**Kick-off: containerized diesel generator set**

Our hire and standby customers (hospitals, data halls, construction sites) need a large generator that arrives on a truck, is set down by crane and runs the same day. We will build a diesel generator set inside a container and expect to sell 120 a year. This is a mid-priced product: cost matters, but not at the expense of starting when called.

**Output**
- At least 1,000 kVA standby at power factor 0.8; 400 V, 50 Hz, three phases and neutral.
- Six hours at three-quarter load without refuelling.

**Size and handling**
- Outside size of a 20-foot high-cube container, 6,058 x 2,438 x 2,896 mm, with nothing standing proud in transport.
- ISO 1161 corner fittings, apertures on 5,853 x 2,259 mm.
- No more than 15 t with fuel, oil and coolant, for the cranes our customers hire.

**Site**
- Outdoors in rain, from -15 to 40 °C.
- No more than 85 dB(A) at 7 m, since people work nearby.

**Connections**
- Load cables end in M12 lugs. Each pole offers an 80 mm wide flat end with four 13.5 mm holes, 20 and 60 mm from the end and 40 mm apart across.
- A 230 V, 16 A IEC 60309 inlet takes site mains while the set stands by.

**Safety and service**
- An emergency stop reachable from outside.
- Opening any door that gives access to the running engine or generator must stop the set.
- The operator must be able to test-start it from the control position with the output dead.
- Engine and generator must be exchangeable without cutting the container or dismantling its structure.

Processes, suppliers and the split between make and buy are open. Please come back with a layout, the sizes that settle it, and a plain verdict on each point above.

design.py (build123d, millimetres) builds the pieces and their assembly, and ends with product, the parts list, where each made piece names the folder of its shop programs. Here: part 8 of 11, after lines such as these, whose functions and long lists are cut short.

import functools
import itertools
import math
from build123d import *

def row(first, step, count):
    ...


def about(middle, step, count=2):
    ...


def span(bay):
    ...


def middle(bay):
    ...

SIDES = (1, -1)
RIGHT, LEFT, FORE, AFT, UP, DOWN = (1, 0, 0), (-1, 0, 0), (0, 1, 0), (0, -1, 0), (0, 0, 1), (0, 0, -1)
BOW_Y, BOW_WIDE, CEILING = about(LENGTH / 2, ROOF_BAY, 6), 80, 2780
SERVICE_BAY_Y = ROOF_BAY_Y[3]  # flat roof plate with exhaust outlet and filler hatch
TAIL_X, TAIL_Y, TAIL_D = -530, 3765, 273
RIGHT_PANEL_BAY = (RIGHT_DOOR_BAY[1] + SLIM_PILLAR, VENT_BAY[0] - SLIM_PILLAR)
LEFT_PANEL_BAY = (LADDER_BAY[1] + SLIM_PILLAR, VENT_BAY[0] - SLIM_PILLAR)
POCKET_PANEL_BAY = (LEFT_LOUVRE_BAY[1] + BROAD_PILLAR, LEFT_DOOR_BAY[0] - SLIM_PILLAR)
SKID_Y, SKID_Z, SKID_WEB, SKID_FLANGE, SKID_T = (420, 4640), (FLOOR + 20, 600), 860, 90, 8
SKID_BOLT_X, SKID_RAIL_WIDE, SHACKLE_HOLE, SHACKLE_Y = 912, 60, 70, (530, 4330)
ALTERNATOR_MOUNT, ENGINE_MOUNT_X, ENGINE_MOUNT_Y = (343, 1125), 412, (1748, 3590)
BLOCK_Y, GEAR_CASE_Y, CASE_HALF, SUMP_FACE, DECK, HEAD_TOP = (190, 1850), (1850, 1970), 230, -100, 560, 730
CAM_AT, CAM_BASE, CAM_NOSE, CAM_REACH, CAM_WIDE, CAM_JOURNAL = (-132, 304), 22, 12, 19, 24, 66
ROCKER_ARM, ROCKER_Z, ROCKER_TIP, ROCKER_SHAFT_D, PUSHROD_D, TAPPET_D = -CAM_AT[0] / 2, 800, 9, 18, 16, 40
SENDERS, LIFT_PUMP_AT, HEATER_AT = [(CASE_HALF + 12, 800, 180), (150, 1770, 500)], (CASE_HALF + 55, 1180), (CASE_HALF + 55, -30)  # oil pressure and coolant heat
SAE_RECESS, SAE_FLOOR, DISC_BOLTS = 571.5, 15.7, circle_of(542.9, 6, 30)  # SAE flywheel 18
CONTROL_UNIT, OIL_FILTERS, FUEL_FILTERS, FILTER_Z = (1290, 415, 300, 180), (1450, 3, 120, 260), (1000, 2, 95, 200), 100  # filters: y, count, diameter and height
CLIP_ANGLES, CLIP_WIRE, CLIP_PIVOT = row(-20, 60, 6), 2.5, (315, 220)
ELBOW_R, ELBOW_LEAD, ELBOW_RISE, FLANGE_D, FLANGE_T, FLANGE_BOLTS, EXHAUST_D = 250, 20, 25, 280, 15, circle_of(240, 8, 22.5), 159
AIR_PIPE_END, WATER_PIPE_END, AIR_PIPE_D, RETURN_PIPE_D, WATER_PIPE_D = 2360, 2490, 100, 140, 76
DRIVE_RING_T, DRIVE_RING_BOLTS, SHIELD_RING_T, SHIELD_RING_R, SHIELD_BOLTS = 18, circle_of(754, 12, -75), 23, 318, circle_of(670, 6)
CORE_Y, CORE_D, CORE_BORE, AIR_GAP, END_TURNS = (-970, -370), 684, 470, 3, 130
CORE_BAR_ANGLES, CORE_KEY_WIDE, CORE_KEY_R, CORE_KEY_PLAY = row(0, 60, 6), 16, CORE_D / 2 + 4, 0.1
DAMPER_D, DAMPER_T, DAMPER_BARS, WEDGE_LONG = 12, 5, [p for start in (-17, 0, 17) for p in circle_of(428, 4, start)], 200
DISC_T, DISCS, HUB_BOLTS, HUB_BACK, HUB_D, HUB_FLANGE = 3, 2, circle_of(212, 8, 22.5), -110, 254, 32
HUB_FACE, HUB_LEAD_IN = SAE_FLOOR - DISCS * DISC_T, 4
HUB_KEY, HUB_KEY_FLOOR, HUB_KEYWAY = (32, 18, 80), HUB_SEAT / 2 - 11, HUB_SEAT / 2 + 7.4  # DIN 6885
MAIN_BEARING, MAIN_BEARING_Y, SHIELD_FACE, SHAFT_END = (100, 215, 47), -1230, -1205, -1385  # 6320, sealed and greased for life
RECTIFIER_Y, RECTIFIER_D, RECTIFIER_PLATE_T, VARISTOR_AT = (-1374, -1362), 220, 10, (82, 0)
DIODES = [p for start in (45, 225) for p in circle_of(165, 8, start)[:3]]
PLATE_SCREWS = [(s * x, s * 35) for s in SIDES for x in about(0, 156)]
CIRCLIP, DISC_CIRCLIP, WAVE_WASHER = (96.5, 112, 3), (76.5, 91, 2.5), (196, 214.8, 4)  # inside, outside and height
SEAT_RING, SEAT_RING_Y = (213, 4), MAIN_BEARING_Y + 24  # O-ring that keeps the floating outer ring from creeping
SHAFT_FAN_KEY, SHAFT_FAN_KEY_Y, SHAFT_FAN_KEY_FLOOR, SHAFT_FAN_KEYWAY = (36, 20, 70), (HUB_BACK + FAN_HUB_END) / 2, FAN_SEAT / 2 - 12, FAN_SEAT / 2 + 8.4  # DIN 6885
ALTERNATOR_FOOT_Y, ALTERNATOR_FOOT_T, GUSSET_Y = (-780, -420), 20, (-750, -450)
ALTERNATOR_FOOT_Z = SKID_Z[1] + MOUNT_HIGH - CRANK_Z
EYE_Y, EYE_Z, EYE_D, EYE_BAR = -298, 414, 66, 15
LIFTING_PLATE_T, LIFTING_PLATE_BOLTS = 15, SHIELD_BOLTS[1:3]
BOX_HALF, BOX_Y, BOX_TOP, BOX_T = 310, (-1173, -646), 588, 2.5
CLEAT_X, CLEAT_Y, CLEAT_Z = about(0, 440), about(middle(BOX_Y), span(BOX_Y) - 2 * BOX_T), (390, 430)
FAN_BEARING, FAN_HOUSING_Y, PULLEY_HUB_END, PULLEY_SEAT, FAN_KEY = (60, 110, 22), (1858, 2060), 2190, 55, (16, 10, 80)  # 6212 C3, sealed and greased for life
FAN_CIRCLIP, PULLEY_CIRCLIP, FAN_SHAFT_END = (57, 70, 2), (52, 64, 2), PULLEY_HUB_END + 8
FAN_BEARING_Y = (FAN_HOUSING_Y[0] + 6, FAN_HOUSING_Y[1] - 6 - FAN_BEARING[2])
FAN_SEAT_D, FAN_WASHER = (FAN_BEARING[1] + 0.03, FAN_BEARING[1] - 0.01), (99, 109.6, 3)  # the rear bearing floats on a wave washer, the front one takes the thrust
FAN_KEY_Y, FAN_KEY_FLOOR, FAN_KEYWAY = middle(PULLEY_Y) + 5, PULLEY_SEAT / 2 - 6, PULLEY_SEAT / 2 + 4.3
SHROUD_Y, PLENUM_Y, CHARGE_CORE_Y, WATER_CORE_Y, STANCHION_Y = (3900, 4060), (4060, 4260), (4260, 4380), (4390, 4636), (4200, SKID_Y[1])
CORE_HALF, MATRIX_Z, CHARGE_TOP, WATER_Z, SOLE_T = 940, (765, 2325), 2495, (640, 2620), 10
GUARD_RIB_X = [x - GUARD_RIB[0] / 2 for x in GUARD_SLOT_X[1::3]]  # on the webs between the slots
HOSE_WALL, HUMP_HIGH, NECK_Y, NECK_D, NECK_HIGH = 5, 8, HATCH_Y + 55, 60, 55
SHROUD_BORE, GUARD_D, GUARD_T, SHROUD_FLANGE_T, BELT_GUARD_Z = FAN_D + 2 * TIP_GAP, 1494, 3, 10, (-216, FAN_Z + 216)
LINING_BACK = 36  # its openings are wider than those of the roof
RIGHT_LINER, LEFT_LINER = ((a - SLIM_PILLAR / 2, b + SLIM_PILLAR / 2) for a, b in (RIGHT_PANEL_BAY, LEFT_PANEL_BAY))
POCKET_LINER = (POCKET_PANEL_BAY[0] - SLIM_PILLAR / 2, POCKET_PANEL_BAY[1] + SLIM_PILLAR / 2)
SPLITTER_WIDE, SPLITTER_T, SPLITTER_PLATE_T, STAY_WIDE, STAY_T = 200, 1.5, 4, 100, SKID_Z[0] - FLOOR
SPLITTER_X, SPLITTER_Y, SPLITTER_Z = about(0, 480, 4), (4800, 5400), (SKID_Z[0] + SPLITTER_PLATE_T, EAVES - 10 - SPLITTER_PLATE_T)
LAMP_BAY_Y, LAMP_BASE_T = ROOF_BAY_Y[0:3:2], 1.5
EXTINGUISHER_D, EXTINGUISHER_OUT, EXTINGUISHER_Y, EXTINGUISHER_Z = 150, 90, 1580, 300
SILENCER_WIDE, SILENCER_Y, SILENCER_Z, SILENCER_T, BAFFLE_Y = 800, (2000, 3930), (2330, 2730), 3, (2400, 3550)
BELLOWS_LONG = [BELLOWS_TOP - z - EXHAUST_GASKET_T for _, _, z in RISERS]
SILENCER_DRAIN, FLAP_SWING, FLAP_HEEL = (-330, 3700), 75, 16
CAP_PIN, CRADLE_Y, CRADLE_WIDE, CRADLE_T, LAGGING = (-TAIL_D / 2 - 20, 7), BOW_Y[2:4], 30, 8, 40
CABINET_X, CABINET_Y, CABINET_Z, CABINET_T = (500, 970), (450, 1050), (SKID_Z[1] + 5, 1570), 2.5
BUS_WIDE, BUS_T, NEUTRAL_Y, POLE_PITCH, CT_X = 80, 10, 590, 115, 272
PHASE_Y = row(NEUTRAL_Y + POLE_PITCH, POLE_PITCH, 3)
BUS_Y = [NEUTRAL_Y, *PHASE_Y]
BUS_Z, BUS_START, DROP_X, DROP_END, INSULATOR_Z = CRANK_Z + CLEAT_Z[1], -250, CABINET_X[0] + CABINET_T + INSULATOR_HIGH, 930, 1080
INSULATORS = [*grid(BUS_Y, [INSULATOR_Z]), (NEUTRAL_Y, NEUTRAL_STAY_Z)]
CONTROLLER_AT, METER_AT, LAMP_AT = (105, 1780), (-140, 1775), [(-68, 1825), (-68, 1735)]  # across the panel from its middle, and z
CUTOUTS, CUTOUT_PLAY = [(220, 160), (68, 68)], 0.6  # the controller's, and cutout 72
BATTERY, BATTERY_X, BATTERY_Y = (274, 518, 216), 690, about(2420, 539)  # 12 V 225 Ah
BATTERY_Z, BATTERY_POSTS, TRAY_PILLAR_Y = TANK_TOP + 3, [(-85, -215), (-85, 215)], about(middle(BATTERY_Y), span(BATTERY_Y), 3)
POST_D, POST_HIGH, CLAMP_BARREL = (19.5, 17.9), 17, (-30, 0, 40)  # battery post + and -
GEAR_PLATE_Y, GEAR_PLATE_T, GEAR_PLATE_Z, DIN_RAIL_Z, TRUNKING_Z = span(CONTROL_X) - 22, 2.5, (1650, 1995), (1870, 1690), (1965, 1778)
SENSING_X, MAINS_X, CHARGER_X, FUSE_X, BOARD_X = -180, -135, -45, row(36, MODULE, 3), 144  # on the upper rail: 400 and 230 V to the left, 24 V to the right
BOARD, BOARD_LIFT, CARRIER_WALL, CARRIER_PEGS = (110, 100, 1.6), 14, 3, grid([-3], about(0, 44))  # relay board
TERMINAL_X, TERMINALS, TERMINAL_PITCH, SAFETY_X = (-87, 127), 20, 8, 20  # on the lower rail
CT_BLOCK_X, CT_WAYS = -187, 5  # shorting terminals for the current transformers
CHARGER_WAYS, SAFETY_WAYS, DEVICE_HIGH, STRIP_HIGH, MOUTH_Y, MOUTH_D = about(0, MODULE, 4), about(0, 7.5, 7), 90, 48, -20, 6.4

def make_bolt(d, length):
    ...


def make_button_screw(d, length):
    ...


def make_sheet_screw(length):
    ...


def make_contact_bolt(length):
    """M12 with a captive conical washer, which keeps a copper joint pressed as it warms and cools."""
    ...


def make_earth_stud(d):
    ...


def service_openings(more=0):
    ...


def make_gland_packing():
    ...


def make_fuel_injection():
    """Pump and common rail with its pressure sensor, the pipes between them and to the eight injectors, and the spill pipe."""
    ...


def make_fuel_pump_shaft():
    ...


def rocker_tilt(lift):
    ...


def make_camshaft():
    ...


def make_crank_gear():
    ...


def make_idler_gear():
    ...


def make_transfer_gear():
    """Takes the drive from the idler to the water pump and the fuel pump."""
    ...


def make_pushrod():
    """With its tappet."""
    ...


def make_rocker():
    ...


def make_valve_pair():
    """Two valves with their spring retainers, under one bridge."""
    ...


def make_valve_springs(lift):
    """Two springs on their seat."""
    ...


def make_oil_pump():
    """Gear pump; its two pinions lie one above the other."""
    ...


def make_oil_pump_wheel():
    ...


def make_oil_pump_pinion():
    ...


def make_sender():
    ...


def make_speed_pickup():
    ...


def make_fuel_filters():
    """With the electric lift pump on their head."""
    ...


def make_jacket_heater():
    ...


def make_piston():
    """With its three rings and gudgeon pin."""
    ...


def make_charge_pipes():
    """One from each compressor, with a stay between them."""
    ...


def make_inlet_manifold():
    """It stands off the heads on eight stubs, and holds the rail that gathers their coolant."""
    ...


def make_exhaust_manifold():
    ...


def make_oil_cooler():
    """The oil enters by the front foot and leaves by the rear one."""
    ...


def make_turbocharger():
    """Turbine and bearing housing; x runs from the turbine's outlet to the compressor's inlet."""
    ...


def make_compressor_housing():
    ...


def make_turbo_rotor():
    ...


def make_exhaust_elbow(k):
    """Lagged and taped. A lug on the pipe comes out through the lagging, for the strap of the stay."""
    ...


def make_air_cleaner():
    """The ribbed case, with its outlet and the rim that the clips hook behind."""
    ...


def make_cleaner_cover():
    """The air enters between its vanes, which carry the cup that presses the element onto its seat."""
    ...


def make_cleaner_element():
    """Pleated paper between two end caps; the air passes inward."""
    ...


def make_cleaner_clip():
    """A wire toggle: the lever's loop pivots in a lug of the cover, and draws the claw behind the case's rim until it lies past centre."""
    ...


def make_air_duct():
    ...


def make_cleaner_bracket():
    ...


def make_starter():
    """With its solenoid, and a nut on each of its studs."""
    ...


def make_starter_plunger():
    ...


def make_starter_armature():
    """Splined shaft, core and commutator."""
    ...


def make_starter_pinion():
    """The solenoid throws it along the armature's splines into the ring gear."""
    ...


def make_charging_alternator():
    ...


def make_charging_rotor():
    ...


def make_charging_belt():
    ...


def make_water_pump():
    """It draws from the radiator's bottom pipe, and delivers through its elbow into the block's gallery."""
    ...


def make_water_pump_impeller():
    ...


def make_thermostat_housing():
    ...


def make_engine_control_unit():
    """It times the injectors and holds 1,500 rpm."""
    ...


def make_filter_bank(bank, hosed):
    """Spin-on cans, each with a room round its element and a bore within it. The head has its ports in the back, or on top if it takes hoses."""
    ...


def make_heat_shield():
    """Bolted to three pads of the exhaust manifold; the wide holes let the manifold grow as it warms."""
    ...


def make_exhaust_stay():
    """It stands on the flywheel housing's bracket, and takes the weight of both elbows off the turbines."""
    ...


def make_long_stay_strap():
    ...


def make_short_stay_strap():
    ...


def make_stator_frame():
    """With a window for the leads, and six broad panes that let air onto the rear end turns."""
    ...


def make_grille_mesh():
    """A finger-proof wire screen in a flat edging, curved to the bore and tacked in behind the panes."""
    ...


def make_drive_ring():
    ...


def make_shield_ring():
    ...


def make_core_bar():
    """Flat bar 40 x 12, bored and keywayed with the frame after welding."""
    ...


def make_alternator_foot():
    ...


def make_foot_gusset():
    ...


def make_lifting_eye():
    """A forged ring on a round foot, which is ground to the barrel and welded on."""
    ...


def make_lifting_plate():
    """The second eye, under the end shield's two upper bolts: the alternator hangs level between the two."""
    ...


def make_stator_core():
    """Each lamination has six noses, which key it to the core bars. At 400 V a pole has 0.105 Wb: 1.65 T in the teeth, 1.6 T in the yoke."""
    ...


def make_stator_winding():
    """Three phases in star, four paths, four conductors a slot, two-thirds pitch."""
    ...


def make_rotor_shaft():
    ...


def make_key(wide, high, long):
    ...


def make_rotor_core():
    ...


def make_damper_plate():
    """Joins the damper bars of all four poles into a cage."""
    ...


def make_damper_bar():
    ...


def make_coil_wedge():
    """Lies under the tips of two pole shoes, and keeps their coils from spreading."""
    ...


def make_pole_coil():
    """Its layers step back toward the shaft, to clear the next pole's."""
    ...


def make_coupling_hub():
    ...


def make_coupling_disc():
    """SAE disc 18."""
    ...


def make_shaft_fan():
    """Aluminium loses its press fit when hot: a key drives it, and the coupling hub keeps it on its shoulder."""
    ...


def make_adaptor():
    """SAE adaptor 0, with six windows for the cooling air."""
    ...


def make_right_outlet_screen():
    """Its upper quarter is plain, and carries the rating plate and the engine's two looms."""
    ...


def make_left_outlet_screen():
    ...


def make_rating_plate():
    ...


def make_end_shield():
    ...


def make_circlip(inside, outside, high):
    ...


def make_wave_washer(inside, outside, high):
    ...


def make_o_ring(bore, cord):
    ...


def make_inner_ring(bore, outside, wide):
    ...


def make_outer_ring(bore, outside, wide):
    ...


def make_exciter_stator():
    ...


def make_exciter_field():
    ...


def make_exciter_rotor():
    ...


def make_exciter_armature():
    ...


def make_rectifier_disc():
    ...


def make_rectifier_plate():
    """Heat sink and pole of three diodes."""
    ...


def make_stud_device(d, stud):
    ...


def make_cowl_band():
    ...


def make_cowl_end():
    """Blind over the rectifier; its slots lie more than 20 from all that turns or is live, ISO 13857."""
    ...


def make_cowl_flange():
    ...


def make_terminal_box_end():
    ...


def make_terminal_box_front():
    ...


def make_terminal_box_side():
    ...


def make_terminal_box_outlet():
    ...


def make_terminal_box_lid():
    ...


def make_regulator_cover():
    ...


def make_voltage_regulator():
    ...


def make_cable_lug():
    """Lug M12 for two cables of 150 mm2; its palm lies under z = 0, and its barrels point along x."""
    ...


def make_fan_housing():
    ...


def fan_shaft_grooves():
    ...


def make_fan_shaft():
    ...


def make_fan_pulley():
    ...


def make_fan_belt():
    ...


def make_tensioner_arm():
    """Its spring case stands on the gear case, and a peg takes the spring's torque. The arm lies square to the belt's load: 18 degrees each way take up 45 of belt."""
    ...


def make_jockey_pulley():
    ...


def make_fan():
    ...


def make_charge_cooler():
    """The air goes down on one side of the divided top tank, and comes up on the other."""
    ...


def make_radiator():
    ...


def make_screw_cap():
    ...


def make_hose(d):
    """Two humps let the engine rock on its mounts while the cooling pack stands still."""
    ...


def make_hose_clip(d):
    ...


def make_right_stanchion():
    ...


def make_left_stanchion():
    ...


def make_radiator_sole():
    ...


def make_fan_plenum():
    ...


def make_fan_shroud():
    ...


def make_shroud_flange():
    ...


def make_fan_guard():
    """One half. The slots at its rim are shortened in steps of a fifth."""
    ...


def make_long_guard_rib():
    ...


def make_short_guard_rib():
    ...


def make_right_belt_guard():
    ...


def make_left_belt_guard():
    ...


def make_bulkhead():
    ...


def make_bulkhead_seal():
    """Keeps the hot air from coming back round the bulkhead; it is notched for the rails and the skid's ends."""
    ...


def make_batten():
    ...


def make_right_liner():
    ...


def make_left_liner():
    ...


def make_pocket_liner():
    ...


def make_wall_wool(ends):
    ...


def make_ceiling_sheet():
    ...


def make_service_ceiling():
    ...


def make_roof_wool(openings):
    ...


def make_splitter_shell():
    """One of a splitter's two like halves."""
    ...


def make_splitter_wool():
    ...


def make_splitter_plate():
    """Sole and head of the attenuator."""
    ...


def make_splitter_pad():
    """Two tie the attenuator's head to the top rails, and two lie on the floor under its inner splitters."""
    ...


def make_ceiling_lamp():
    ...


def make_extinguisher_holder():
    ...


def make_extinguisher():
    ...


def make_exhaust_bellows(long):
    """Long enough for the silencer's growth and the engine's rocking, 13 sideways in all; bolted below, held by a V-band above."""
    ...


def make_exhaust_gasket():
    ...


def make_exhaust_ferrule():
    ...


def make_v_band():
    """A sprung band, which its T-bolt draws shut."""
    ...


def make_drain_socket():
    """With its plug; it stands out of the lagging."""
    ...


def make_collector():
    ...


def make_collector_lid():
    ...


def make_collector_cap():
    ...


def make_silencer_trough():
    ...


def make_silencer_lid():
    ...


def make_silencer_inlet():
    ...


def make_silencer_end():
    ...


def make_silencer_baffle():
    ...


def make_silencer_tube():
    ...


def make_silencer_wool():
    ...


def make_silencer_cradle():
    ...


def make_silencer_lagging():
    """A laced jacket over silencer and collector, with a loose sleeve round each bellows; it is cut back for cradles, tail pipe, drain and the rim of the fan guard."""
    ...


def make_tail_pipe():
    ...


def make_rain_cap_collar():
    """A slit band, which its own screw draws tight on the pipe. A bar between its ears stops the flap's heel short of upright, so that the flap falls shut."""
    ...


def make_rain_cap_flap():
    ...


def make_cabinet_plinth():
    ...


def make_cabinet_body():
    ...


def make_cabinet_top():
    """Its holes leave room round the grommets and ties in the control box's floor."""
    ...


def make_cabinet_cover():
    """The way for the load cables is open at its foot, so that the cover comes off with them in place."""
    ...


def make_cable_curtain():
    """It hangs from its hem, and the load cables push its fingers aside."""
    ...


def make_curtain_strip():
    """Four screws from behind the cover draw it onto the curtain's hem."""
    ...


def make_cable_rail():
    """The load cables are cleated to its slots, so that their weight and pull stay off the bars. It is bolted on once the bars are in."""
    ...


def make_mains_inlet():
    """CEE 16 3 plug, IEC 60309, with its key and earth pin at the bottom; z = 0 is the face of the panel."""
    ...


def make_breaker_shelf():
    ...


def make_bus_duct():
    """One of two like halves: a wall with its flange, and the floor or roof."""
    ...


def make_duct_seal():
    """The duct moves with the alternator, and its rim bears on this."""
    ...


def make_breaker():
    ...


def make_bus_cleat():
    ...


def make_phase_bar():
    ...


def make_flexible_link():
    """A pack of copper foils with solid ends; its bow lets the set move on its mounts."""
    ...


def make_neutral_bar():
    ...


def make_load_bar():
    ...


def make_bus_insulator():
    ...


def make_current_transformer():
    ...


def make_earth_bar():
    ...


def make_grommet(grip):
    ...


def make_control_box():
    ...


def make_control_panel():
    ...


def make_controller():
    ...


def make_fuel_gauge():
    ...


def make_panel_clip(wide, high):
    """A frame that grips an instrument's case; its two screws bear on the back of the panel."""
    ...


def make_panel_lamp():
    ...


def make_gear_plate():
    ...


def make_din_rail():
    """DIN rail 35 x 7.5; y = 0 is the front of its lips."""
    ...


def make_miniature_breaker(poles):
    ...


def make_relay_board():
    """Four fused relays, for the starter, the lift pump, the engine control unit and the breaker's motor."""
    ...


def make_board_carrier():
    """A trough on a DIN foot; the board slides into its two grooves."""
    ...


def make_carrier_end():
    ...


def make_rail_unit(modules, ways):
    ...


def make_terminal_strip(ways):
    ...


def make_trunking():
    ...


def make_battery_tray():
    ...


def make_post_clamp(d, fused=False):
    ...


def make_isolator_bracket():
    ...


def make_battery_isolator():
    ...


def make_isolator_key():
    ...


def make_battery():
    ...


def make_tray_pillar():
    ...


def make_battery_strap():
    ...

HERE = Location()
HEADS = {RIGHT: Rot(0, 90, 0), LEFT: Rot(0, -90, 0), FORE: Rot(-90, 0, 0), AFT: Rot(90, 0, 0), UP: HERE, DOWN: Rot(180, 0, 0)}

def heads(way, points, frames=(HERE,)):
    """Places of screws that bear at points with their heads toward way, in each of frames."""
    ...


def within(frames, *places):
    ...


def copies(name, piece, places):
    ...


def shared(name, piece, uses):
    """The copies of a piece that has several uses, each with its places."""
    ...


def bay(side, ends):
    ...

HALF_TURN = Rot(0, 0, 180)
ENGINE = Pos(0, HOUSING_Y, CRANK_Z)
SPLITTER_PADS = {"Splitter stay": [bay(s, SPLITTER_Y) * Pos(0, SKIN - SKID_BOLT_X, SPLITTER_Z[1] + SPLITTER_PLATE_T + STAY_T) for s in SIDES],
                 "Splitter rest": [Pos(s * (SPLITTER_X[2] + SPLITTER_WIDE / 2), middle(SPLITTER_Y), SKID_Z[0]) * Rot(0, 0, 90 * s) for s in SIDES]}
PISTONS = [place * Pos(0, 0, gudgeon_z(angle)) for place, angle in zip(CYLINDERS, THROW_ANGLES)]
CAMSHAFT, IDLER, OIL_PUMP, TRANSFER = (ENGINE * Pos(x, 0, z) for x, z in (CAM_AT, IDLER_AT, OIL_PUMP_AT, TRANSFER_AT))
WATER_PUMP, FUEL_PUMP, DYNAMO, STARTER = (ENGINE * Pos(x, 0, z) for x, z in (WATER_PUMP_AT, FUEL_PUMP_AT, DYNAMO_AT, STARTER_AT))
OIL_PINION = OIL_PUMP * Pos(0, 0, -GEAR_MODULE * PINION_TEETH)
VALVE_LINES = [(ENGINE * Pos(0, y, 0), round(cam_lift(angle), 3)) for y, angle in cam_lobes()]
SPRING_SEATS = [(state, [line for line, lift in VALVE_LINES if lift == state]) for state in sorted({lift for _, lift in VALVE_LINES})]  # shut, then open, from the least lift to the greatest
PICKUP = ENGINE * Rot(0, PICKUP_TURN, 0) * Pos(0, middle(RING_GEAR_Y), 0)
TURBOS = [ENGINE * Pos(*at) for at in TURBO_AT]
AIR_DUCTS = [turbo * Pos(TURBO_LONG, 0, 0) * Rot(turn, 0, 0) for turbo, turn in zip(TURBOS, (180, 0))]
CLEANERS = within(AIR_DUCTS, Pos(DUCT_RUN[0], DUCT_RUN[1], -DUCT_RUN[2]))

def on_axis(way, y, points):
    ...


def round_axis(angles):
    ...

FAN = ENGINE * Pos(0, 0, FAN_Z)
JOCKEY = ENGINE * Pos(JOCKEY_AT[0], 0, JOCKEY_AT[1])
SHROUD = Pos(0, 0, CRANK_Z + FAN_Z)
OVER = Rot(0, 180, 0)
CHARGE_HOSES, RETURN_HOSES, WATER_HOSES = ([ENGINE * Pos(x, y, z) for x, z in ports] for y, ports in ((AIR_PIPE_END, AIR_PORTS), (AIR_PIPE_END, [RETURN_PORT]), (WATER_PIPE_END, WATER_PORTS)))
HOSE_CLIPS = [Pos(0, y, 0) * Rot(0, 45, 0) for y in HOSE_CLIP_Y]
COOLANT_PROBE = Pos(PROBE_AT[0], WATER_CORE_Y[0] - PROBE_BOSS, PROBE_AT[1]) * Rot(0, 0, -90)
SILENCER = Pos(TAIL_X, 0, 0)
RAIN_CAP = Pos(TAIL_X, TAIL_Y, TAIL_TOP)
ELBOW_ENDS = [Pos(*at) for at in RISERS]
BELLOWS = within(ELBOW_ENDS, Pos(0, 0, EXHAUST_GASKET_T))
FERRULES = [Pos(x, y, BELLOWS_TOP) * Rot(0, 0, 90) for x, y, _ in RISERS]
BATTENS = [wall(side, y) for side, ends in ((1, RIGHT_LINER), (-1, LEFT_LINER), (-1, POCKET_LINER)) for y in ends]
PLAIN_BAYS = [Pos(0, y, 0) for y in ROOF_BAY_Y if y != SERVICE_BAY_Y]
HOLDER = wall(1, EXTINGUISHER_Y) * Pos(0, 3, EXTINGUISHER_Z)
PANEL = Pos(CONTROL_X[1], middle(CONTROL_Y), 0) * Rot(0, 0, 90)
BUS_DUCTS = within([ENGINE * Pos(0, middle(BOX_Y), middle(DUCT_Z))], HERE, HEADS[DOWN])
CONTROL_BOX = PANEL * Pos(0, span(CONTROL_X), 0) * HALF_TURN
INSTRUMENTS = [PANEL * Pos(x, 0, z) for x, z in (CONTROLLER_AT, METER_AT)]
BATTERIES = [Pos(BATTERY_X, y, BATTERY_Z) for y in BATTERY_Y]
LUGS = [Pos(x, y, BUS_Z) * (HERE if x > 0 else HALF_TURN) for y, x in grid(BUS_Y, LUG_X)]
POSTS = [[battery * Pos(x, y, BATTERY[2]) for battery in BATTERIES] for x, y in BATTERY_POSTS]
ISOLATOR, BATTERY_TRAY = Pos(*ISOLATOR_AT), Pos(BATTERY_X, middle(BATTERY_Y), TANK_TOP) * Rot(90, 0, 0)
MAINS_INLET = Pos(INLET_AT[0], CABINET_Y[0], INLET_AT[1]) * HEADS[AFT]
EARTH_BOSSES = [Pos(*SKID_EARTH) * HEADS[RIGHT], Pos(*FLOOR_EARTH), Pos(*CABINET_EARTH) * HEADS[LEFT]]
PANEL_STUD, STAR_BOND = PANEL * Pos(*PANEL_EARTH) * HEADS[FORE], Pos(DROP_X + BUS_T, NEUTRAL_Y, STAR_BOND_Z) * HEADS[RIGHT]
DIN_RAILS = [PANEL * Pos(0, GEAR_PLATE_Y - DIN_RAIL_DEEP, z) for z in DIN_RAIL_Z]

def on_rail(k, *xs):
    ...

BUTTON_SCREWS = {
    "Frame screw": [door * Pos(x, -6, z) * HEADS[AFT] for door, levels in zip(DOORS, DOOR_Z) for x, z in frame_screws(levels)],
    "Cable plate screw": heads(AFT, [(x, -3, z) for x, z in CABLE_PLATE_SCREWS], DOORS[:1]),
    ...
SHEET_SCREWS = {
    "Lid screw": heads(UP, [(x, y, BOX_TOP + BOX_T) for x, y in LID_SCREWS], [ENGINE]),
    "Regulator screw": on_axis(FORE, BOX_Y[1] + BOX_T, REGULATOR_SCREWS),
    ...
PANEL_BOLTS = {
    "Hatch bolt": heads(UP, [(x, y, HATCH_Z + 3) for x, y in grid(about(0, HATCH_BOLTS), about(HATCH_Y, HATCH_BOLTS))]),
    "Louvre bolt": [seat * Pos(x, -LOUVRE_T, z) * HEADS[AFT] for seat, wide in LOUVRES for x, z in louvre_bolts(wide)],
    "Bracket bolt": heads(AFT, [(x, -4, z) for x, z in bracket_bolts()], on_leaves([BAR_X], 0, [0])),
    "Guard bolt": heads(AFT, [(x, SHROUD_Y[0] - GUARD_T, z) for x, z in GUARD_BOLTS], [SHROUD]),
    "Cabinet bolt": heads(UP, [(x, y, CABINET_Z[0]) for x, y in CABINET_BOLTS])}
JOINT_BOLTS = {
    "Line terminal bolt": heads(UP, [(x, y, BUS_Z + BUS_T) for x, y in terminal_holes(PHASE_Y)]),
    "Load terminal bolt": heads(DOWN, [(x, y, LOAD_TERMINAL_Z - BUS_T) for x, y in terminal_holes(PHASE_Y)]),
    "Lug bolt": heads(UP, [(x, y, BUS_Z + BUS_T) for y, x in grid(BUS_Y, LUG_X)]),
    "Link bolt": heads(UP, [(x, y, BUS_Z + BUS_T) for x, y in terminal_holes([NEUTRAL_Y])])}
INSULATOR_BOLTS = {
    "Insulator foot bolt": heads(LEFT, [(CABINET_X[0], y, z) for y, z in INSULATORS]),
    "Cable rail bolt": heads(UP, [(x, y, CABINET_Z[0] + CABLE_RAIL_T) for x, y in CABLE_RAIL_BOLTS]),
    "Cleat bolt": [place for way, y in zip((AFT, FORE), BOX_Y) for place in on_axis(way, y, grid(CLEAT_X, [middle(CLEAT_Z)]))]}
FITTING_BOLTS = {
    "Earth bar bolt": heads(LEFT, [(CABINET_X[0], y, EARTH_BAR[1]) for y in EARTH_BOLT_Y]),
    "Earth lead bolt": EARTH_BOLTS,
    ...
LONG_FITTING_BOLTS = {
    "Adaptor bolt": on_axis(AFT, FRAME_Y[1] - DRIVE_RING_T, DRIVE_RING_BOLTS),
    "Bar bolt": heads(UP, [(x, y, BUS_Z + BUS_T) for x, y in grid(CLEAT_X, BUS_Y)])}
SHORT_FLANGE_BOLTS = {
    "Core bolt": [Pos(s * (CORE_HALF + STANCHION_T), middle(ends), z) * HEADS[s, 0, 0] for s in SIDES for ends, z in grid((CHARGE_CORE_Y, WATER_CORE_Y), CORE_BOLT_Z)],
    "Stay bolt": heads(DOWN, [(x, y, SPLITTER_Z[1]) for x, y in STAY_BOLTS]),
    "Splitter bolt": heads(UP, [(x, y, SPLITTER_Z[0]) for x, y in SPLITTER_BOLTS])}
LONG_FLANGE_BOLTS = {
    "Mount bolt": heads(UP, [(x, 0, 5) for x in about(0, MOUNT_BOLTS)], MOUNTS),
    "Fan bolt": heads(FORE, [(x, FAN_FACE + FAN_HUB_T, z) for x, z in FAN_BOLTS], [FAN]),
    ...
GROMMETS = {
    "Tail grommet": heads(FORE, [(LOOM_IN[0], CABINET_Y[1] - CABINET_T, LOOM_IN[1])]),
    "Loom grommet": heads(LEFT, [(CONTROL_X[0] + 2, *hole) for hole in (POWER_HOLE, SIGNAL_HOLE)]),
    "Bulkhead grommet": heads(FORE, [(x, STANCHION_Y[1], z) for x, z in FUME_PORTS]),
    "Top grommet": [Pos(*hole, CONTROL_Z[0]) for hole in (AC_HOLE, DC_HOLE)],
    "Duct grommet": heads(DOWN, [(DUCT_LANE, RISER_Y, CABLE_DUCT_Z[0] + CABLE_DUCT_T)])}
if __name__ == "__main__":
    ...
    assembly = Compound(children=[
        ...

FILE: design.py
        *copies("Piston", make_piston(), PISTONS),  # Piston
        *copies("Fuel injection", make_fuel_injection(), [ENGINE]),  # Fuel injection
        *copies("Fuel pump shaft", make_fuel_pump_shaft(), [FUEL_PUMP]),  # Fuel pump shaft
        *copies("Crank gear", make_crank_gear(), [ENGINE]),  # Crank gear
        *copies("Idler gear", make_idler_gear(), [IDLER]),  # Idler gear
        *copies("Transfer gear", make_transfer_gear(), [TRANSFER]),  # Transfer gear
        *copies("Camshaft", make_camshaft(), [CAMSHAFT]),  # Camshaft
        *copies("Pushrod", make_pushrod(), [line * Pos(CAM_AT[0], 0, lift) for line, lift in VALVE_LINES]),  # Pushrod
        *copies("Rocker", make_rocker(), [line * Pos(-ROCKER_ARM, 0, ROCKER_Z) * Rot(0, rocker_tilt(lift), 0) for line, lift in VALVE_LINES]),  # Rocker
        *copies("Valve pair", make_valve_pair(), [line * Pos(0, 0, -lift) for line, lift in VALVE_LINES]),  # Valve pair
        *copies("Valve springs", make_valve_springs(SPRING_SEATS[0][0]), SPRING_SEATS[0][1]),  # Valve springs
        *copies("Open inlet springs", make_valve_springs(SPRING_SEATS[1][0]), SPRING_SEATS[1][1]),  # Open inlet springs
        *copies("Open exhaust springs", make_valve_springs(SPRING_SEATS[2][0]), SPRING_SEATS[2][1]),  # Open exhaust springs
        *copies("Oil pump", make_oil_pump(), [ENGINE]),  # Oil pump
        *copies("Oil pump wheel", make_oil_pump_wheel(), [OIL_PUMP]),  # Oil pump wheel
        *copies("Oil pump pinion", make_oil_pump_pinion(), [OIL_PINION]),  # Oil pump pinion
        *copies("Turbo rotor", make_turbo_rotor(), TURBOS),  # Turbo rotor
        *copies("Sender", make_sender(), [ENGINE * Pos(*at) for at in SENDERS]),  # Sender
        *copies("Speed pickup", make_speed_pickup(), [PICKUP]),  # Speed pickup
        *copies("Jacket heater", make_jacket_heater(), [ENGINE]),  # Jacket heater
        *copies("Inlet manifold", make_inlet_manifold(), [ENGINE]),  # Inlet manifold
        *copies("Exhaust manifold", make_exhaust_manifold(), [ENGINE]),  # Exhaust manifold
        *copies("Heat shield", make_heat_shield(), [ENGINE]),  # Heat shield
        *copies("Oil cooler", make_oil_cooler(), [ENGINE]),  # Oil cooler
        *copies("Exhaust stay", make_exhaust_stay(), [ENGINE]),  # Exhaust stay
        *copies("Long stay strap", make_long_stay_strap(), [ENGINE]),  # Long stay strap
        *copies("Short stay strap", make_short_stay_strap(), [ENGINE]),  # Short stay strap
        *copies("Turbocharger", make_turbocharger(), TURBOS),  # Turbocharger
        *copies("Compressor housing", make_compressor_housing(), TURBOS),  # Compressor housing
        *copies("Exhaust elbow", make_exhaust_elbow(0), TURBOS[:1]),  # Exhaust elbow
        *copies("Rear exhaust elbow", make_exhaust_elbow(1), TURBOS[1:]),  # Rear exhaust elbow
        *copies("Air duct", make_air_duct(), AIR_DUCTS),  # Air duct
        *copies("Air cleaner", make_air_cleaner(), CLEANERS),  # Air cleaner
        *copies("Cleaner element", make_cleaner_element(), CLEANERS),  # Cleaner element
        *copies("Cleaner cover", make_cleaner_cover(), CLEANERS),  # Cleaner cover
        *copies("Cleaner clip", make_cleaner_clip(), within(CLEANERS, *(Rot(angle, 0, 0) for angle in CLIP_ANGLES))),  # Cleaner clip
        *copies("Cleaner bracket", make_cleaner_bracket(), [ENGINE]),  # Cleaner bracket
        *copies("Starter", make_starter(), [ENGINE]),  # Starter
        *copies("Starter pinion", make_starter_pinion(), [STARTER]),  # Starter pinion
        *copies("Starter armature", make_starter_armature(), [STARTER]),  # Starter armature
        *copies("Starter plunger", make_starter_plunger(), [STARTER]),  # Starter plunger
        *copies("Charging alternator", make_charging_alternator(), [DYNAMO]),  # Charging alternator
        *copies("Charging rotor", make_charging_rotor(), [DYNAMO]),  # Charging rotor
        *copies("Charging belt", make_charging_belt(), [ENGINE]),  # Charging belt
        *copies("Water pump", make_water_pump(), [ENGINE]),  # Water pump
        *copies("Water pump impeller", make_water_pump_impeller(), [WATER_PUMP]),  # Water pump impeller
        *copies("Thermostat housing", make_thermostat_housing(), [ENGINE]),  # Thermostat housing
        *copies("Engine control unit", make_engine_control_unit(), [ENGINE]),  # Engine control unit
        *copies("Oil filters", make_filter_bank(OIL_FILTERS, False), [ENGINE * Pos(CASE_HALF, 0, 0)]),  # Oil filters
        *copies("Fuel filters", make_fuel_filters(), [ENGINE]),  # Fuel filters

        *copies("Charge pipes", make_charge_pipes(), [ENGINE]),  # Charge pipes
        *copies("Stator frame", make_stator_frame(), [ENGINE]),  # Stator frame
        *copies("Drive ring", make_drive_ring(), [ENGINE]),  # Drive ring
        *copies("Shield ring", make_shield_ring(), [ENGINE]),  # Shield ring
        *copies("Core bar", make_core_bar(), round_axis(CORE_BAR_ANGLES)),  # Core bar
        *copies("Alternator foot", make_alternator_foot(), [ENGINE * Pos(s * ALTERNATOR_MOUNT[0], 0, ALTERNATOR_FOOT_Z) for s in SIDES]),  # Alternator foot
        *copies("Foot gusset", make_foot_gusset(), within([ENGINE * Pos(0, y, 0) for y in GUSSET_Y], HERE, HALF_TURN)),  # Foot gusset
        *copies("Lifting eye", make_lifting_eye(), [ENGINE * Pos(0, EYE_Y, 0)]),  # Lifting eye
        *copies("Grille mesh", make_grille_mesh(), [ENGINE]),  # Grille mesh
        *copies("Stator core", make_stator_core(), [ENGINE]),  # Stator core
        *copies("Stator winding", make_stator_winding(), [ENGINE]),  # Stator winding
        *copies("Rotor shaft", make_rotor_shaft(), [ENGINE]),  # Rotor shaft
        *copies("Hub key", make_key(*HUB_KEY), [ENGINE * Pos(0, HUB_BACK / 2, HUB_KEY_FLOOR)]),  # Hub key
        *copies("Shaft fan key", make_key(*SHAFT_FAN_KEY), [ENGINE * Pos(0, SHAFT_FAN_KEY_Y, SHAFT_FAN_KEY_FLOOR)]),  # Shaft fan key
        *copies("Rotor core", make_rotor_core(), [ENGINE]),  # Rotor core
        *copies("Damper plate", make_damper_plate(), [ENGINE * Pos(0, y, 0) for y in about(middle(CORE_Y), span(CORE_Y) + DAMPER_T)]),  # Damper plate
        *copies("Damper bar", make_damper_bar(), [ENGINE * Pos(x, 0, z) for x, z in DAMPER_BARS]),  # Damper bar
        *copies("Coil wedge", make_coil_wedge(), heads(AFT, [(0, middle(CORE_Y), 0)], round_axis(row(0, 90, 4)))),  # Coil wedge
        *copies("Pole coil", make_pole_coil(), within(round_axis(row(0, 90, 4)), Pos(0, middle(CORE_Y), 0))),  # Pole coil
        *copies("Coupling hub", make_coupling_hub(), [ENGINE]),  # Coupling hub
        *copies("Coupling disc", make_coupling_disc(), [ENGINE * Pos(0, y, 0) for y in row(HUB_FACE, DISC_T, DISCS)]),  # Coupling disc
        *copies("Hub bolt", make_bolt(20, 30), on_axis(FORE, SAE_FLOOR, HUB_BOLTS)),  # Hub bolt
        *copies("Flywheel bolt", make_bolt(16, 30), on_axis(AFT, HUB_FACE, DISC_BOLTS)),  # Flywheel bolt
        *copies("Shaft fan", make_shaft_fan(), [ENGINE]),  # Shaft fan
        *copies("Adaptor", make_adaptor(), [ENGINE]),  # Adaptor
        *copies("Right outlet screen", make_right_outlet_screen(), [ENGINE]),  # Right outlet screen
        *copies("Left outlet screen", make_left_outlet_screen(), round_axis([180])),  # Left outlet screen
        *copies("Rating plate", make_rating_plate(), [ENGINE]),  # Rating plate
        *copies("End shield", make_end_shield(), [ENGINE]),  # End shield
        *copies("Shield bolt", make_bolt(12, 55), [on_axis(AFT, SHIELD_FACE - LIFTING_PLATE_T * (p in LIFTING_PLATE_BOLTS), [p])[0] for p in SHIELD_BOLTS]),  # Shield bolt
        *copies("Lifting plate", make_lifting_plate(), [ENGINE]),  # Lifting plate
        *copies("Main bearing inner", make_inner_ring(*MAIN_BEARING), on_axis(FORE, MAIN_BEARING_Y, [(0, 0)])),  # Main bearing inner
        *copies("Main bearing outer", make_outer_ring(*MAIN_BEARING), on_axis(FORE, MAIN_BEARING_Y, [(0, 0)])),  # Main bearing outer
        *copies("Bearing circlip", make_circlip(*CIRCLIP), on_axis(AFT, MAIN_BEARING_Y, [(0, 0)])),  # Bearing circlip
        *copies("Wave washer", make_wave_washer(*WAVE_WASHER), on_axis(AFT, MAIN_BEARING_Y, [(0, 0)])),  # Wave washer
        *copies("Seat ring", make_o_ring(*SEAT_RING), on_axis(FORE, SEAT_RING_Y, [(0, 0)])),  # Seat ring
        *copies("Exciter stator", make_exciter_stator(), [ENGINE]),  # Exciter stator
        *copies("Exciter field", make_exciter_field(), [ENGINE]),  # Exciter field
        *copies("Exciter rotor", make_exciter_rotor(), [ENGINE]),  # Exciter rotor
        *copies("Exciter armature", make_exciter_armature(), [ENGINE]),  # Exciter armature
        *copies("Rectifier disc", make_rectifier_disc(), [ENGINE]),  # Rectifier disc
        *copies("Disc circlip", make_circlip(*DISC_CIRCLIP), on_axis(AFT, RECTIFIER_Y[0], [(0, 0)])),  # Disc circlip
        *copies("Rectifier plate", make_rectifier_plate(), round_axis((0, 180))),  # Rectifier plate
        *copies("Plate screw", make_button_screw(5, 20), on_axis(AFT, RECTIFIER_Y[0] - RECTIFIER_PLATE_T, PLATE_SCREWS)),  # Plate screw
        *copies("Diode", make_stud_device(14, 8), on_axis(AFT, RECTIFIER_Y[0] - RECTIFIER_PLATE_T, DIODES)),  # Diode
        *copies("Varistor", make_stud_device(32, 5), on_axis(AFT, RECTIFIER_Y[0], [VARISTOR_AT])),  # Varistor
        *copies("Cowl band", make_cowl_band(), [ENGINE]),  # Cowl band
        *copies("Cowl end", make_cowl_end(), [ENGINE]),  # Cowl end
        *copies("Cowl flange", make_cowl_flange(), [ENGINE]),  # Cowl flange
        *copies("Terminal box end", make_terminal_box_end(), [ENGINE * Pos(0, BOX_Y[0] + BOX_T / 2, 0)]),  # Terminal box end
        *copies("Terminal box front", make_terminal_box_front(), [ENGINE * Pos(0, BOX_Y[1] - BOX_T / 2, 0)]),  # Terminal box front
        *copies("Terminal box side", make_terminal_box_side(), [ENGINE * Pos(0, middle(BOX_Y), 0) * HALF_TURN]),  # Terminal box side
        *copies("Terminal box outlet", make_terminal_box_outlet(), [ENGINE * Pos(0, middle(BOX_Y), 0)]),  # Terminal box outlet
        *copies("Terminal box lid", make_terminal_box_lid(), [ENGINE]),  # Terminal box lid
        *copies("Regulator cover", make_regulator_cover(), [ENGINE]),  # Regulator cover
        *copies("Voltage regulator", make_voltage_regulator(), [ENGINE]),  # Voltage regulator
        *copies("Fan housing", make_fan_housing(), [FAN]),  # Fan housing
        *copies("Fan bearing inner", make_inner_ring(*FAN_BEARING), heads(FORE, [(0, y, 0) for y in FAN_BEARING_Y], [FAN])),  # Fan bearing inner
        *copies("Fan bearing outer", make_outer_ring(*FAN_BEARING), heads(FORE, [(0, y, 0) for y in FAN_BEARING_Y], [FAN])),  # Fan bearing outer
        *copies("Fan wave washer", make_wave_washer(*FAN_WASHER), heads(FORE, [(0, FAN_BEARING_Y[0] + FAN_BEARING[2], 0)], [FAN])),  # Fan wave washer
        *copies("Fan shaft", make_fan_shaft(), [FAN]),  # Fan shaft
        *copies("Fan key", make_key(*FAN_KEY), [FAN * Pos(0, FAN_KEY_Y, FAN_KEY_FLOOR)]),  # Fan key
        *copies("Fan pulley", make_fan_pulley(), [FAN]),  # Fan pulley
        *copies("Fan circlip", make_circlip(*FAN_CIRCLIP), [FAN * Pos(0, face, 0) * HEADS[way] for (_, face, _), way in zip(fan_shaft_grooves(), (AFT, FORE))]),  # Fan circlip
        *copies("Pulley circlip", make_circlip(*PULLEY_CIRCLIP), heads(FORE, [(0, PULLEY_HUB_END, 0)], [FAN])),  # Pulley circlip
        *copies("Fan belt", make_fan_belt(), [FAN]),  # Fan belt
        *copies("Tensioner arm", make_tensioner_arm(), [ENGINE]),  # Tensioner arm
        *copies("Jockey pulley", make_jockey_pulley(), [JOCKEY]),  # Jockey pulley
        *copies("Fan", make_fan(), [FAN]),  # Fan
        *copies("Charge cooler", make_charge_cooler(), [HERE]),  # Charge cooler
        *copies("Radiator", make_radiator(), [HERE]),  # Radiator
        *copies("Pressure cap", make_screw_cap(), [Pos(0, NECK_Y, WATER_Z[1] + NECK_HIGH)]),  # Pressure cap
        *copies("Coolant probe", make_sender(), [COOLANT_PROBE]),  # Coolant probe
        *copies("Charge hose", make_hose(AIR_PIPE_D), CHARGE_HOSES),  # Charge hose
        *copies("Return hose", make_hose(RETURN_PIPE_D), RETURN_HOSES),  # Return hose
        *copies("Water hose", make_hose(WATER_PIPE_D), WATER_HOSES),  # Water hose
        *copies("Charge clip", make_hose_clip(AIR_PIPE_D), within(CHARGE_HOSES, *HOSE_CLIPS)),  # Charge clip
        *copies("Return clip", make_hose_clip(RETURN_PIPE_D), within(RETURN_HOSES, *HOSE_CLIPS)),  # Return clip
        *copies("Water clip", make_hose_clip(WATER_PIPE_D), within(WATER_HOSES, *HOSE_CLIPS)),  # Water clip
        *copies("Right stanchion", make_right_stanchion(), [HERE]),  # Right stanchion
        *copies("Left stanchion", make_left_stanchion(), [HERE]),  # Left stanchion
        *copies("Radiator sole", make_radiator_sole(), within([Pos(0, 0, SKID_Z[1] + SOLE_T / 2)], Pos(SKID_BOLT_X, 0, 0), OVER * Pos(SKID_BOLT_X, 0, 0))),  # Radiator sole
        *copies("Fan plenum", make_fan_plenum(), [Pos(0, PLENUM_Y[0], 0)]),  # Fan plenum
        *copies("Fan shroud", make_fan_shroud(), [SHROUD]),  # Fan shroud
        *copies("Shroud flange", make_shroud_flange(), [SHROUD]),  # Shroud flange
        *copies("Fan guard", make_fan_guard(), within([SHROUD * Pos(0, SHROUD_Y[0], 0)], HERE, Pos(0, -GUARD_T, 0) * HALF_TURN)),  # Fan guard
        *copies("Long guard rib", make_long_guard_rib(), [SHROUD * Pos(s * GUARD_RIB_X[0], SHROUD_Y[0], 0) for s in SIDES]),  # Long guard rib
        *copies("Short guard rib", make_short_guard_rib(), [SHROUD * Pos(s * GUARD_RIB_X[1], SHROUD_Y[0], 0) for s in SIDES]),  # Short guard rib
        *copies("Right belt guard", make_right_belt_guard(), [ENGINE]),  # Right belt guard
        *copies("Left belt guard", make_left_belt_guard(), [ENGINE]),  # Left belt guard
        *copies("Bulkhead", make_bulkhead(), [Pos(0, STANCHION_Y[1], 0)]),  # Bulkhead
        *copies("Bulkhead seal", make_bulkhead_seal(), [Pos(0, STANCHION_Y[1], 0)]),  # Bulkhead seal
        *copies("Batten", make_batten(), BATTENS),  # Batten
        *copies("Right liner", make_right_liner(), [bay(1, RIGHT_LINER)]),  # Right liner
        *copies("Left liner", make_left_liner(), [bay(-1, LEFT_LINER)]),  # Left liner
        *copies("Pocket liner", make_pocket_liner(), [bay(-1, POCKET_LINER)]),  # Pocket liner
        *copies("Right wool", make_wall_wool(RIGHT_PANEL_BAY), [bay(1, RIGHT_PANEL_BAY)]),  # Right wool
        *copies("Left wool", make_wall_wool(LEFT_PANEL_BAY), [bay(-1, LEFT_PANEL_BAY)]),  # Left wool
        *copies("Pocket wool", make_wall_wool(POCKET_PANEL_BAY), [bay(-1, POCKET_PANEL_BAY)]),  # Pocket wool
        *copies("Ceiling sheet", make_ceiling_sheet(), within(PLAIN_BAYS, Pos(0, 0, CEILING))),  # Ceiling sheet
        *copies("Service ceiling", make_service_ceiling(), [Pos(0, SERVICE_BAY_Y, CEILING)]),  # Service ceiling
        *copies("Roof wool", make_roof_wool([]), PLAIN_BAYS),  # Roof wool
        *copies("Service wool", make_roof_wool(service_openings(LINING_BACK)), [Pos(0, SERVICE_BAY_Y, 0)]),  # Service wool
        *copies("Splitter plate", make_splitter_plate(), [Pos(0, 0, z) for z in (SPLITTER_Z[0] - SPLITTER_PLATE_T, SPLITTER_Z[1])]),  # Splitter plate
        *shared("Splitter pad", make_splitter_pad(), SPLITTER_PADS),  # Splitter pad
        *copies("Splitter shell", make_splitter_shell(), within([Pos(x, 0, middle(SPLITTER_Z)) for x in SPLITTER_X], HERE, OVER)),  # Splitter shell
        *copies("Splitter wool", make_splitter_wool(), [Pos(x, 0, 0) for x in SPLITTER_X]),  # Splitter wool
        *copies("Ceiling lamp", make_ceiling_lamp(), [Pos(0, y, CEILING - 1) for y in LAMP_BAY_Y]),  # Ceiling lamp
        *copies("Extinguisher holder", make_extinguisher_holder(), [HOLDER]),  # Extinguisher holder
        *copies("Extinguisher", make_extinguisher(), [HOLDER * Pos(0, EXTINGUISHER_OUT, 0)]),  # Extinguisher
        *copies("Exhaust gasket", make_exhaust_gasket(), ELBOW_ENDS),  # Exhaust gasket
        *copies("Short bellows", make_exhaust_bellows(BELLOWS_LONG[0]), BELLOWS[:1]),  # Short bellows
        *copies("Long bellows", make_exhaust_bellows(BELLOWS_LONG[1]), BELLOWS[1:]),  # Long bellows
        *copies("Exhaust bolt", make_bolt(12, 30), heads(UP, [(x, y, FLANGE_T) for x, y in FLANGE_BOLTS], BELLOWS)),  # Exhaust bolt
        *copies("Exhaust ferrule", make_exhaust_ferrule(), FERRULES),  # Exhaust ferrule
        *copies("Exhaust clamp", make_v_band(), FERRULES),  # Exhaust clamp
        *copies("Silencer drain", make_drain_socket(), heads(DOWN, [(*SILENCER_DRAIN, SILENCER_Z[0])], [SILENCER])),  # Silencer drain
        *copies("Collector", make_collector(), [SILENCER]),  # Collector
        *copies("Collector lid", make_collector_lid(), [SILENCER]),  # Collector lid
        *copies("Collector cap", make_collector_cap(), [SILENCER]),  # Collector cap
        *copies("Silencer trough", make_silencer_trough(), [SILENCER]),  # Silencer trough
        *copies("Silencer lid", make_silencer_lid(), [SILENCER]),  # Silencer lid
        *copies("Silencer inlet", make_silencer_inlet(), [SILENCER * Pos(0, SILENCER_Y[0], 0)]),  # Silencer inlet
        *copies("Silencer end", make_silencer_end(), [SILENCER * Pos(0, SILENCER_Y[1], 0)]),  # Silencer end
        *copies("Silencer baffle", make_silencer_baffle(), [SILENCER * Pos(0, y, 0) for y in BAFFLE_Y]),  # Silencer baffle
        *copies("Silencer tube", make_silencer_tube(), [SILENCER * Pos(0, 0, middle(SILENCER_Z))]),  # Silencer tube
        *copies("Silencer wool", make_silencer_wool(), [SILENCER]),  # Silencer wool
        *copies("Silencer cradle", make_silencer_cradle(), [SILENCER * Pos(0, y, 0) for y in CRADLE_Y]),  # Silencer cradle
        *copies("Silencer lagging", make_silencer_lagging(), [SILENCER]),  # Silencer lagging
        *copies("Tail pipe", make_tail_pipe(), [Pos(TAIL_X, TAIL_Y, 0)]),  # Tail pipe
        *copies("Gland packing", make_gland_packing(), [Pos(TAIL_X, TAIL_Y, 0)]),  # Gland packing
        *copies("Rain cap collar", make_rain_cap_collar(), [RAIN_CAP]),  # Rain cap collar
        *copies("Rain cap flap", make_rain_cap_flap(), [RAIN_CAP]),  # Rain cap flap
        *copies("Cabinet plinth", make_cabinet_plinth(), [HERE]),  # Cabinet plinth
        *copies("Cabinet body", make_cabinet_body(), [HERE]),  # Cabinet body
        *copies("Cabinet top", make_cabinet_top(), [HERE]),  # Cabinet top
        *copies("Cabinet cover", make_cabinet_cover(), [Pos(CABINET_X[1], 0, 0)]),  # Cabinet cover
        *copies("Cable curtain", make_cable_curtain(), [Pos(CABINET_X[1], 0, 0)]),  # Cable curtain
        *copies("Curtain strip", make_curtain_strip(), [Pos(CABINET_X[1], 0, 0)]),  # Curtain strip
        *copies("Mains inlet", make_mains_inlet(), [MAINS_INLET]),  # Mains inlet
        *copies("Breaker shelf", make_breaker_shelf(), [HERE]),  # Breaker shelf
        *copies("Cable rail", make_cable_rail(), [HERE]),  # Cable rail
        *copies("Bus duct", make_bus_duct(), BUS_DUCTS),  # Bus duct
        *copies("Duct seal", make_duct_seal(), [ENGINE]),  # Duct seal
        *copies("Breaker", make_breaker(), [HERE]),  # Breaker
        *copies("Bus cleat", make_bus_cleat(), [ENGINE * Pos(x, 0, 0) for x in CLEAT_X]),  # Bus cleat
        *copies("Phase bar", make_phase_bar(), [Pos(0, y, 0) for y in PHASE_Y]),  # Phase bar
        *copies("Star bar", make_phase_bar(), [Pos(0, NEUTRAL_Y, 0)]),  # Star bar
        *copies("Flexible link", make_flexible_link(), [Pos(0, y, 0) for y in BUS_Y]),  # Flexible link
        *copies("Stator lug", make_cable_lug(), LUGS),  # Stator lug
        *copies("Neutral bar", make_neutral_bar(), [Pos(0, NEUTRAL_Y, 0)]),  # Neutral bar
        *copies("Load bar", make_load_bar(), [Pos(0, y, 0) for y in PHASE_Y]),  # Load bar
        *copies("Bus insulator", make_bus_insulator(), [Pos(CABINET_X[0] + CABINET_T, y, z) for y, z in INSULATORS]),  # Bus insulator
        *copies("Insulator top bolt", make_bolt(8, 30), heads(RIGHT, [(DROP_X + BUS_T, y, z) for y, z in INSULATORS])),  # Insulator top bolt
        *copies("Current transformer", make_current_transformer(), [Pos(CT_X, y, BUS_Z) for y in PHASE_Y]),  # Current transformer
        *copies("Control box", make_control_box(), [CONTROL_BOX]),  # Control box
        *copies("Control panel", make_control_panel(), [PANEL]),  # Control panel
        *copies("Controller", make_controller(), INSTRUMENTS[:1]),  # Controller
        *copies("Fuel gauge", make_fuel_gauge(), INSTRUMENTS[1:]),  # Fuel gauge
        *copies("Controller clip", make_panel_clip(*CUTOUTS[0]), INSTRUMENTS[:1]),  # Controller clip
        *copies("Gauge clip", make_panel_clip(*CUTOUTS[1]), INSTRUMENTS[1:]),  # Gauge clip
        *copies("Panel lamp", make_panel_lamp(), [PANEL * Pos(x, 0, z) for x, z in LAMP_AT]),  # Panel lamp
        *copies("Earth bar", make_earth_bar(), [Pos(CABINET_X[0] + CABINET_T, 0, 0)]),  # Earth bar
        *copies("Earth boss", make_earth_stud(12), EARTH_BOSSES),  # Earth boss
        *copies("Panel earth stud", make_earth_stud(6), [PANEL_STUD]),  # Panel earth stud
        *shared("Side grommet", make_grommet(CABINET_T), GROMMETS),  # Side grommet
        *copies("Gear plate", make_gear_plate(), [PANEL]),  # Gear plate
        *copies("DIN rail", make_din_rail(), DIN_RAILS),  # DIN rail
        *copies("Trunking", make_trunking(), [PANEL * Pos(0, GEAR_PLATE_Y, z) for z in TRUNKING_Z]),  # Trunking
        *copies("Miniature breaker", make_miniature_breaker(1), on_rail(0, *FUSE_X)),  # Miniature breaker
        *copies("Mains breaker", make_miniature_breaker(2), on_rail(0, MAINS_X)),  # Mains breaker
        *copies("Sensing breaker", make_miniature_breaker(3), on_rail(0, SENSING_X)),  # Sensing breaker
        *copies("Board carrier", make_board_carrier(), on_rail(0, BOARD_X)),  # Board carrier
        *copies("Carrier end", make_carrier_end(), on_rail(0, BOARD_X + BOARD[0] / 2 + 0.1)),  # Carrier end
        *copies("Relay board", make_relay_board(), heads(AFT, [(0, -BOARD_LIFT, 0)], on_rail(0, BOARD_X))),  # Relay board
        *copies("Battery charger", make_rail_unit(8, CHARGER_WAYS), on_rail(0, CHARGER_X)),  # Battery charger
        *copies("Terminal strip", make_terminal_strip(TERMINALS), on_rail(1, *TERMINAL_X)),  # Terminal strip
        *copies("Shorting block", make_terminal_strip(CT_WAYS), on_rail(1, CT_BLOCK_X)),  # Shorting block
        *copies("Safety relay", make_rail_unit(3, SAFETY_WAYS), on_rail(1, SAFETY_X)),  # Safety relay
        *copies("Battery tray", make_battery_tray(), [BATTERY_TRAY]),  # Battery tray
        *copies("Battery", make_battery(), BATTERIES),  # Battery

        *copies("Tray pillar", make_tray_pillar(), [Pos(BATTERY_X, y, BATTERY_Z) for y in TRAY_PILLAR_Y]),  # Tray pillar
        *copies("Battery strap", make_battery_strap(), [Pos(BATTERY_X, 0, BATTERY_Z + BATTERY[2])]),  # Battery strap
        *copies("Fused clamp", make_post_clamp(POST_D[0], fused=True), POSTS[0][:1]),  # Fused clamp
        *copies("Plus clamp", make_post_clamp(POST_D[0]), POSTS[0][1:]),  # Plus clamp
        *copies("Minus clamp", make_post_clamp(POST_D[1]), POSTS[1]),  # Minus clamp
        *copies("Isolator bracket", make_isolator_bracket(), [ISOLATOR]),  # Isolator bracket
        *copies("Battery isolator", make_battery_isolator(), [ISOLATOR]),  # Battery isolator
        *copies("Isolator key", make_isolator_key(), [ISOLATOR]),  # Isolator key
        *shared("Panel bolt", make_bolt(8, 16), PANEL_BOLTS),  # Panel bolt
        *shared("Button screw", make_button_screw(6, 16), BUTTON_SCREWS),  # Button screw
        *shared("Sheet screw", make_sheet_screw(12), SHEET_SCREWS),  # Sheet screw
        *shared("Joint bolt", make_contact_bolt(40), JOINT_BOLTS),  # Joint bolt
        *shared("Insulator bolt", make_bolt(8, 20), INSULATOR_BOLTS),  # Insulator bolt
        *shared("Fitting bolt", make_bolt(10, 20), FITTING_BOLTS),  # Fitting bolt
        *shared("Long fitting bolt", make_bolt(10, 35), LONG_FITTING_BOLTS),  # Long fitting bolt
        *shared("Short flange bolt", make_bolt(12, 20), SHORT_FLANGE_BOLTS),  # Short flange bolt
        *shared("Long flange bolt", make_bolt(12, 35), LONG_FLANGE_BOLTS),  # Long flange bolt
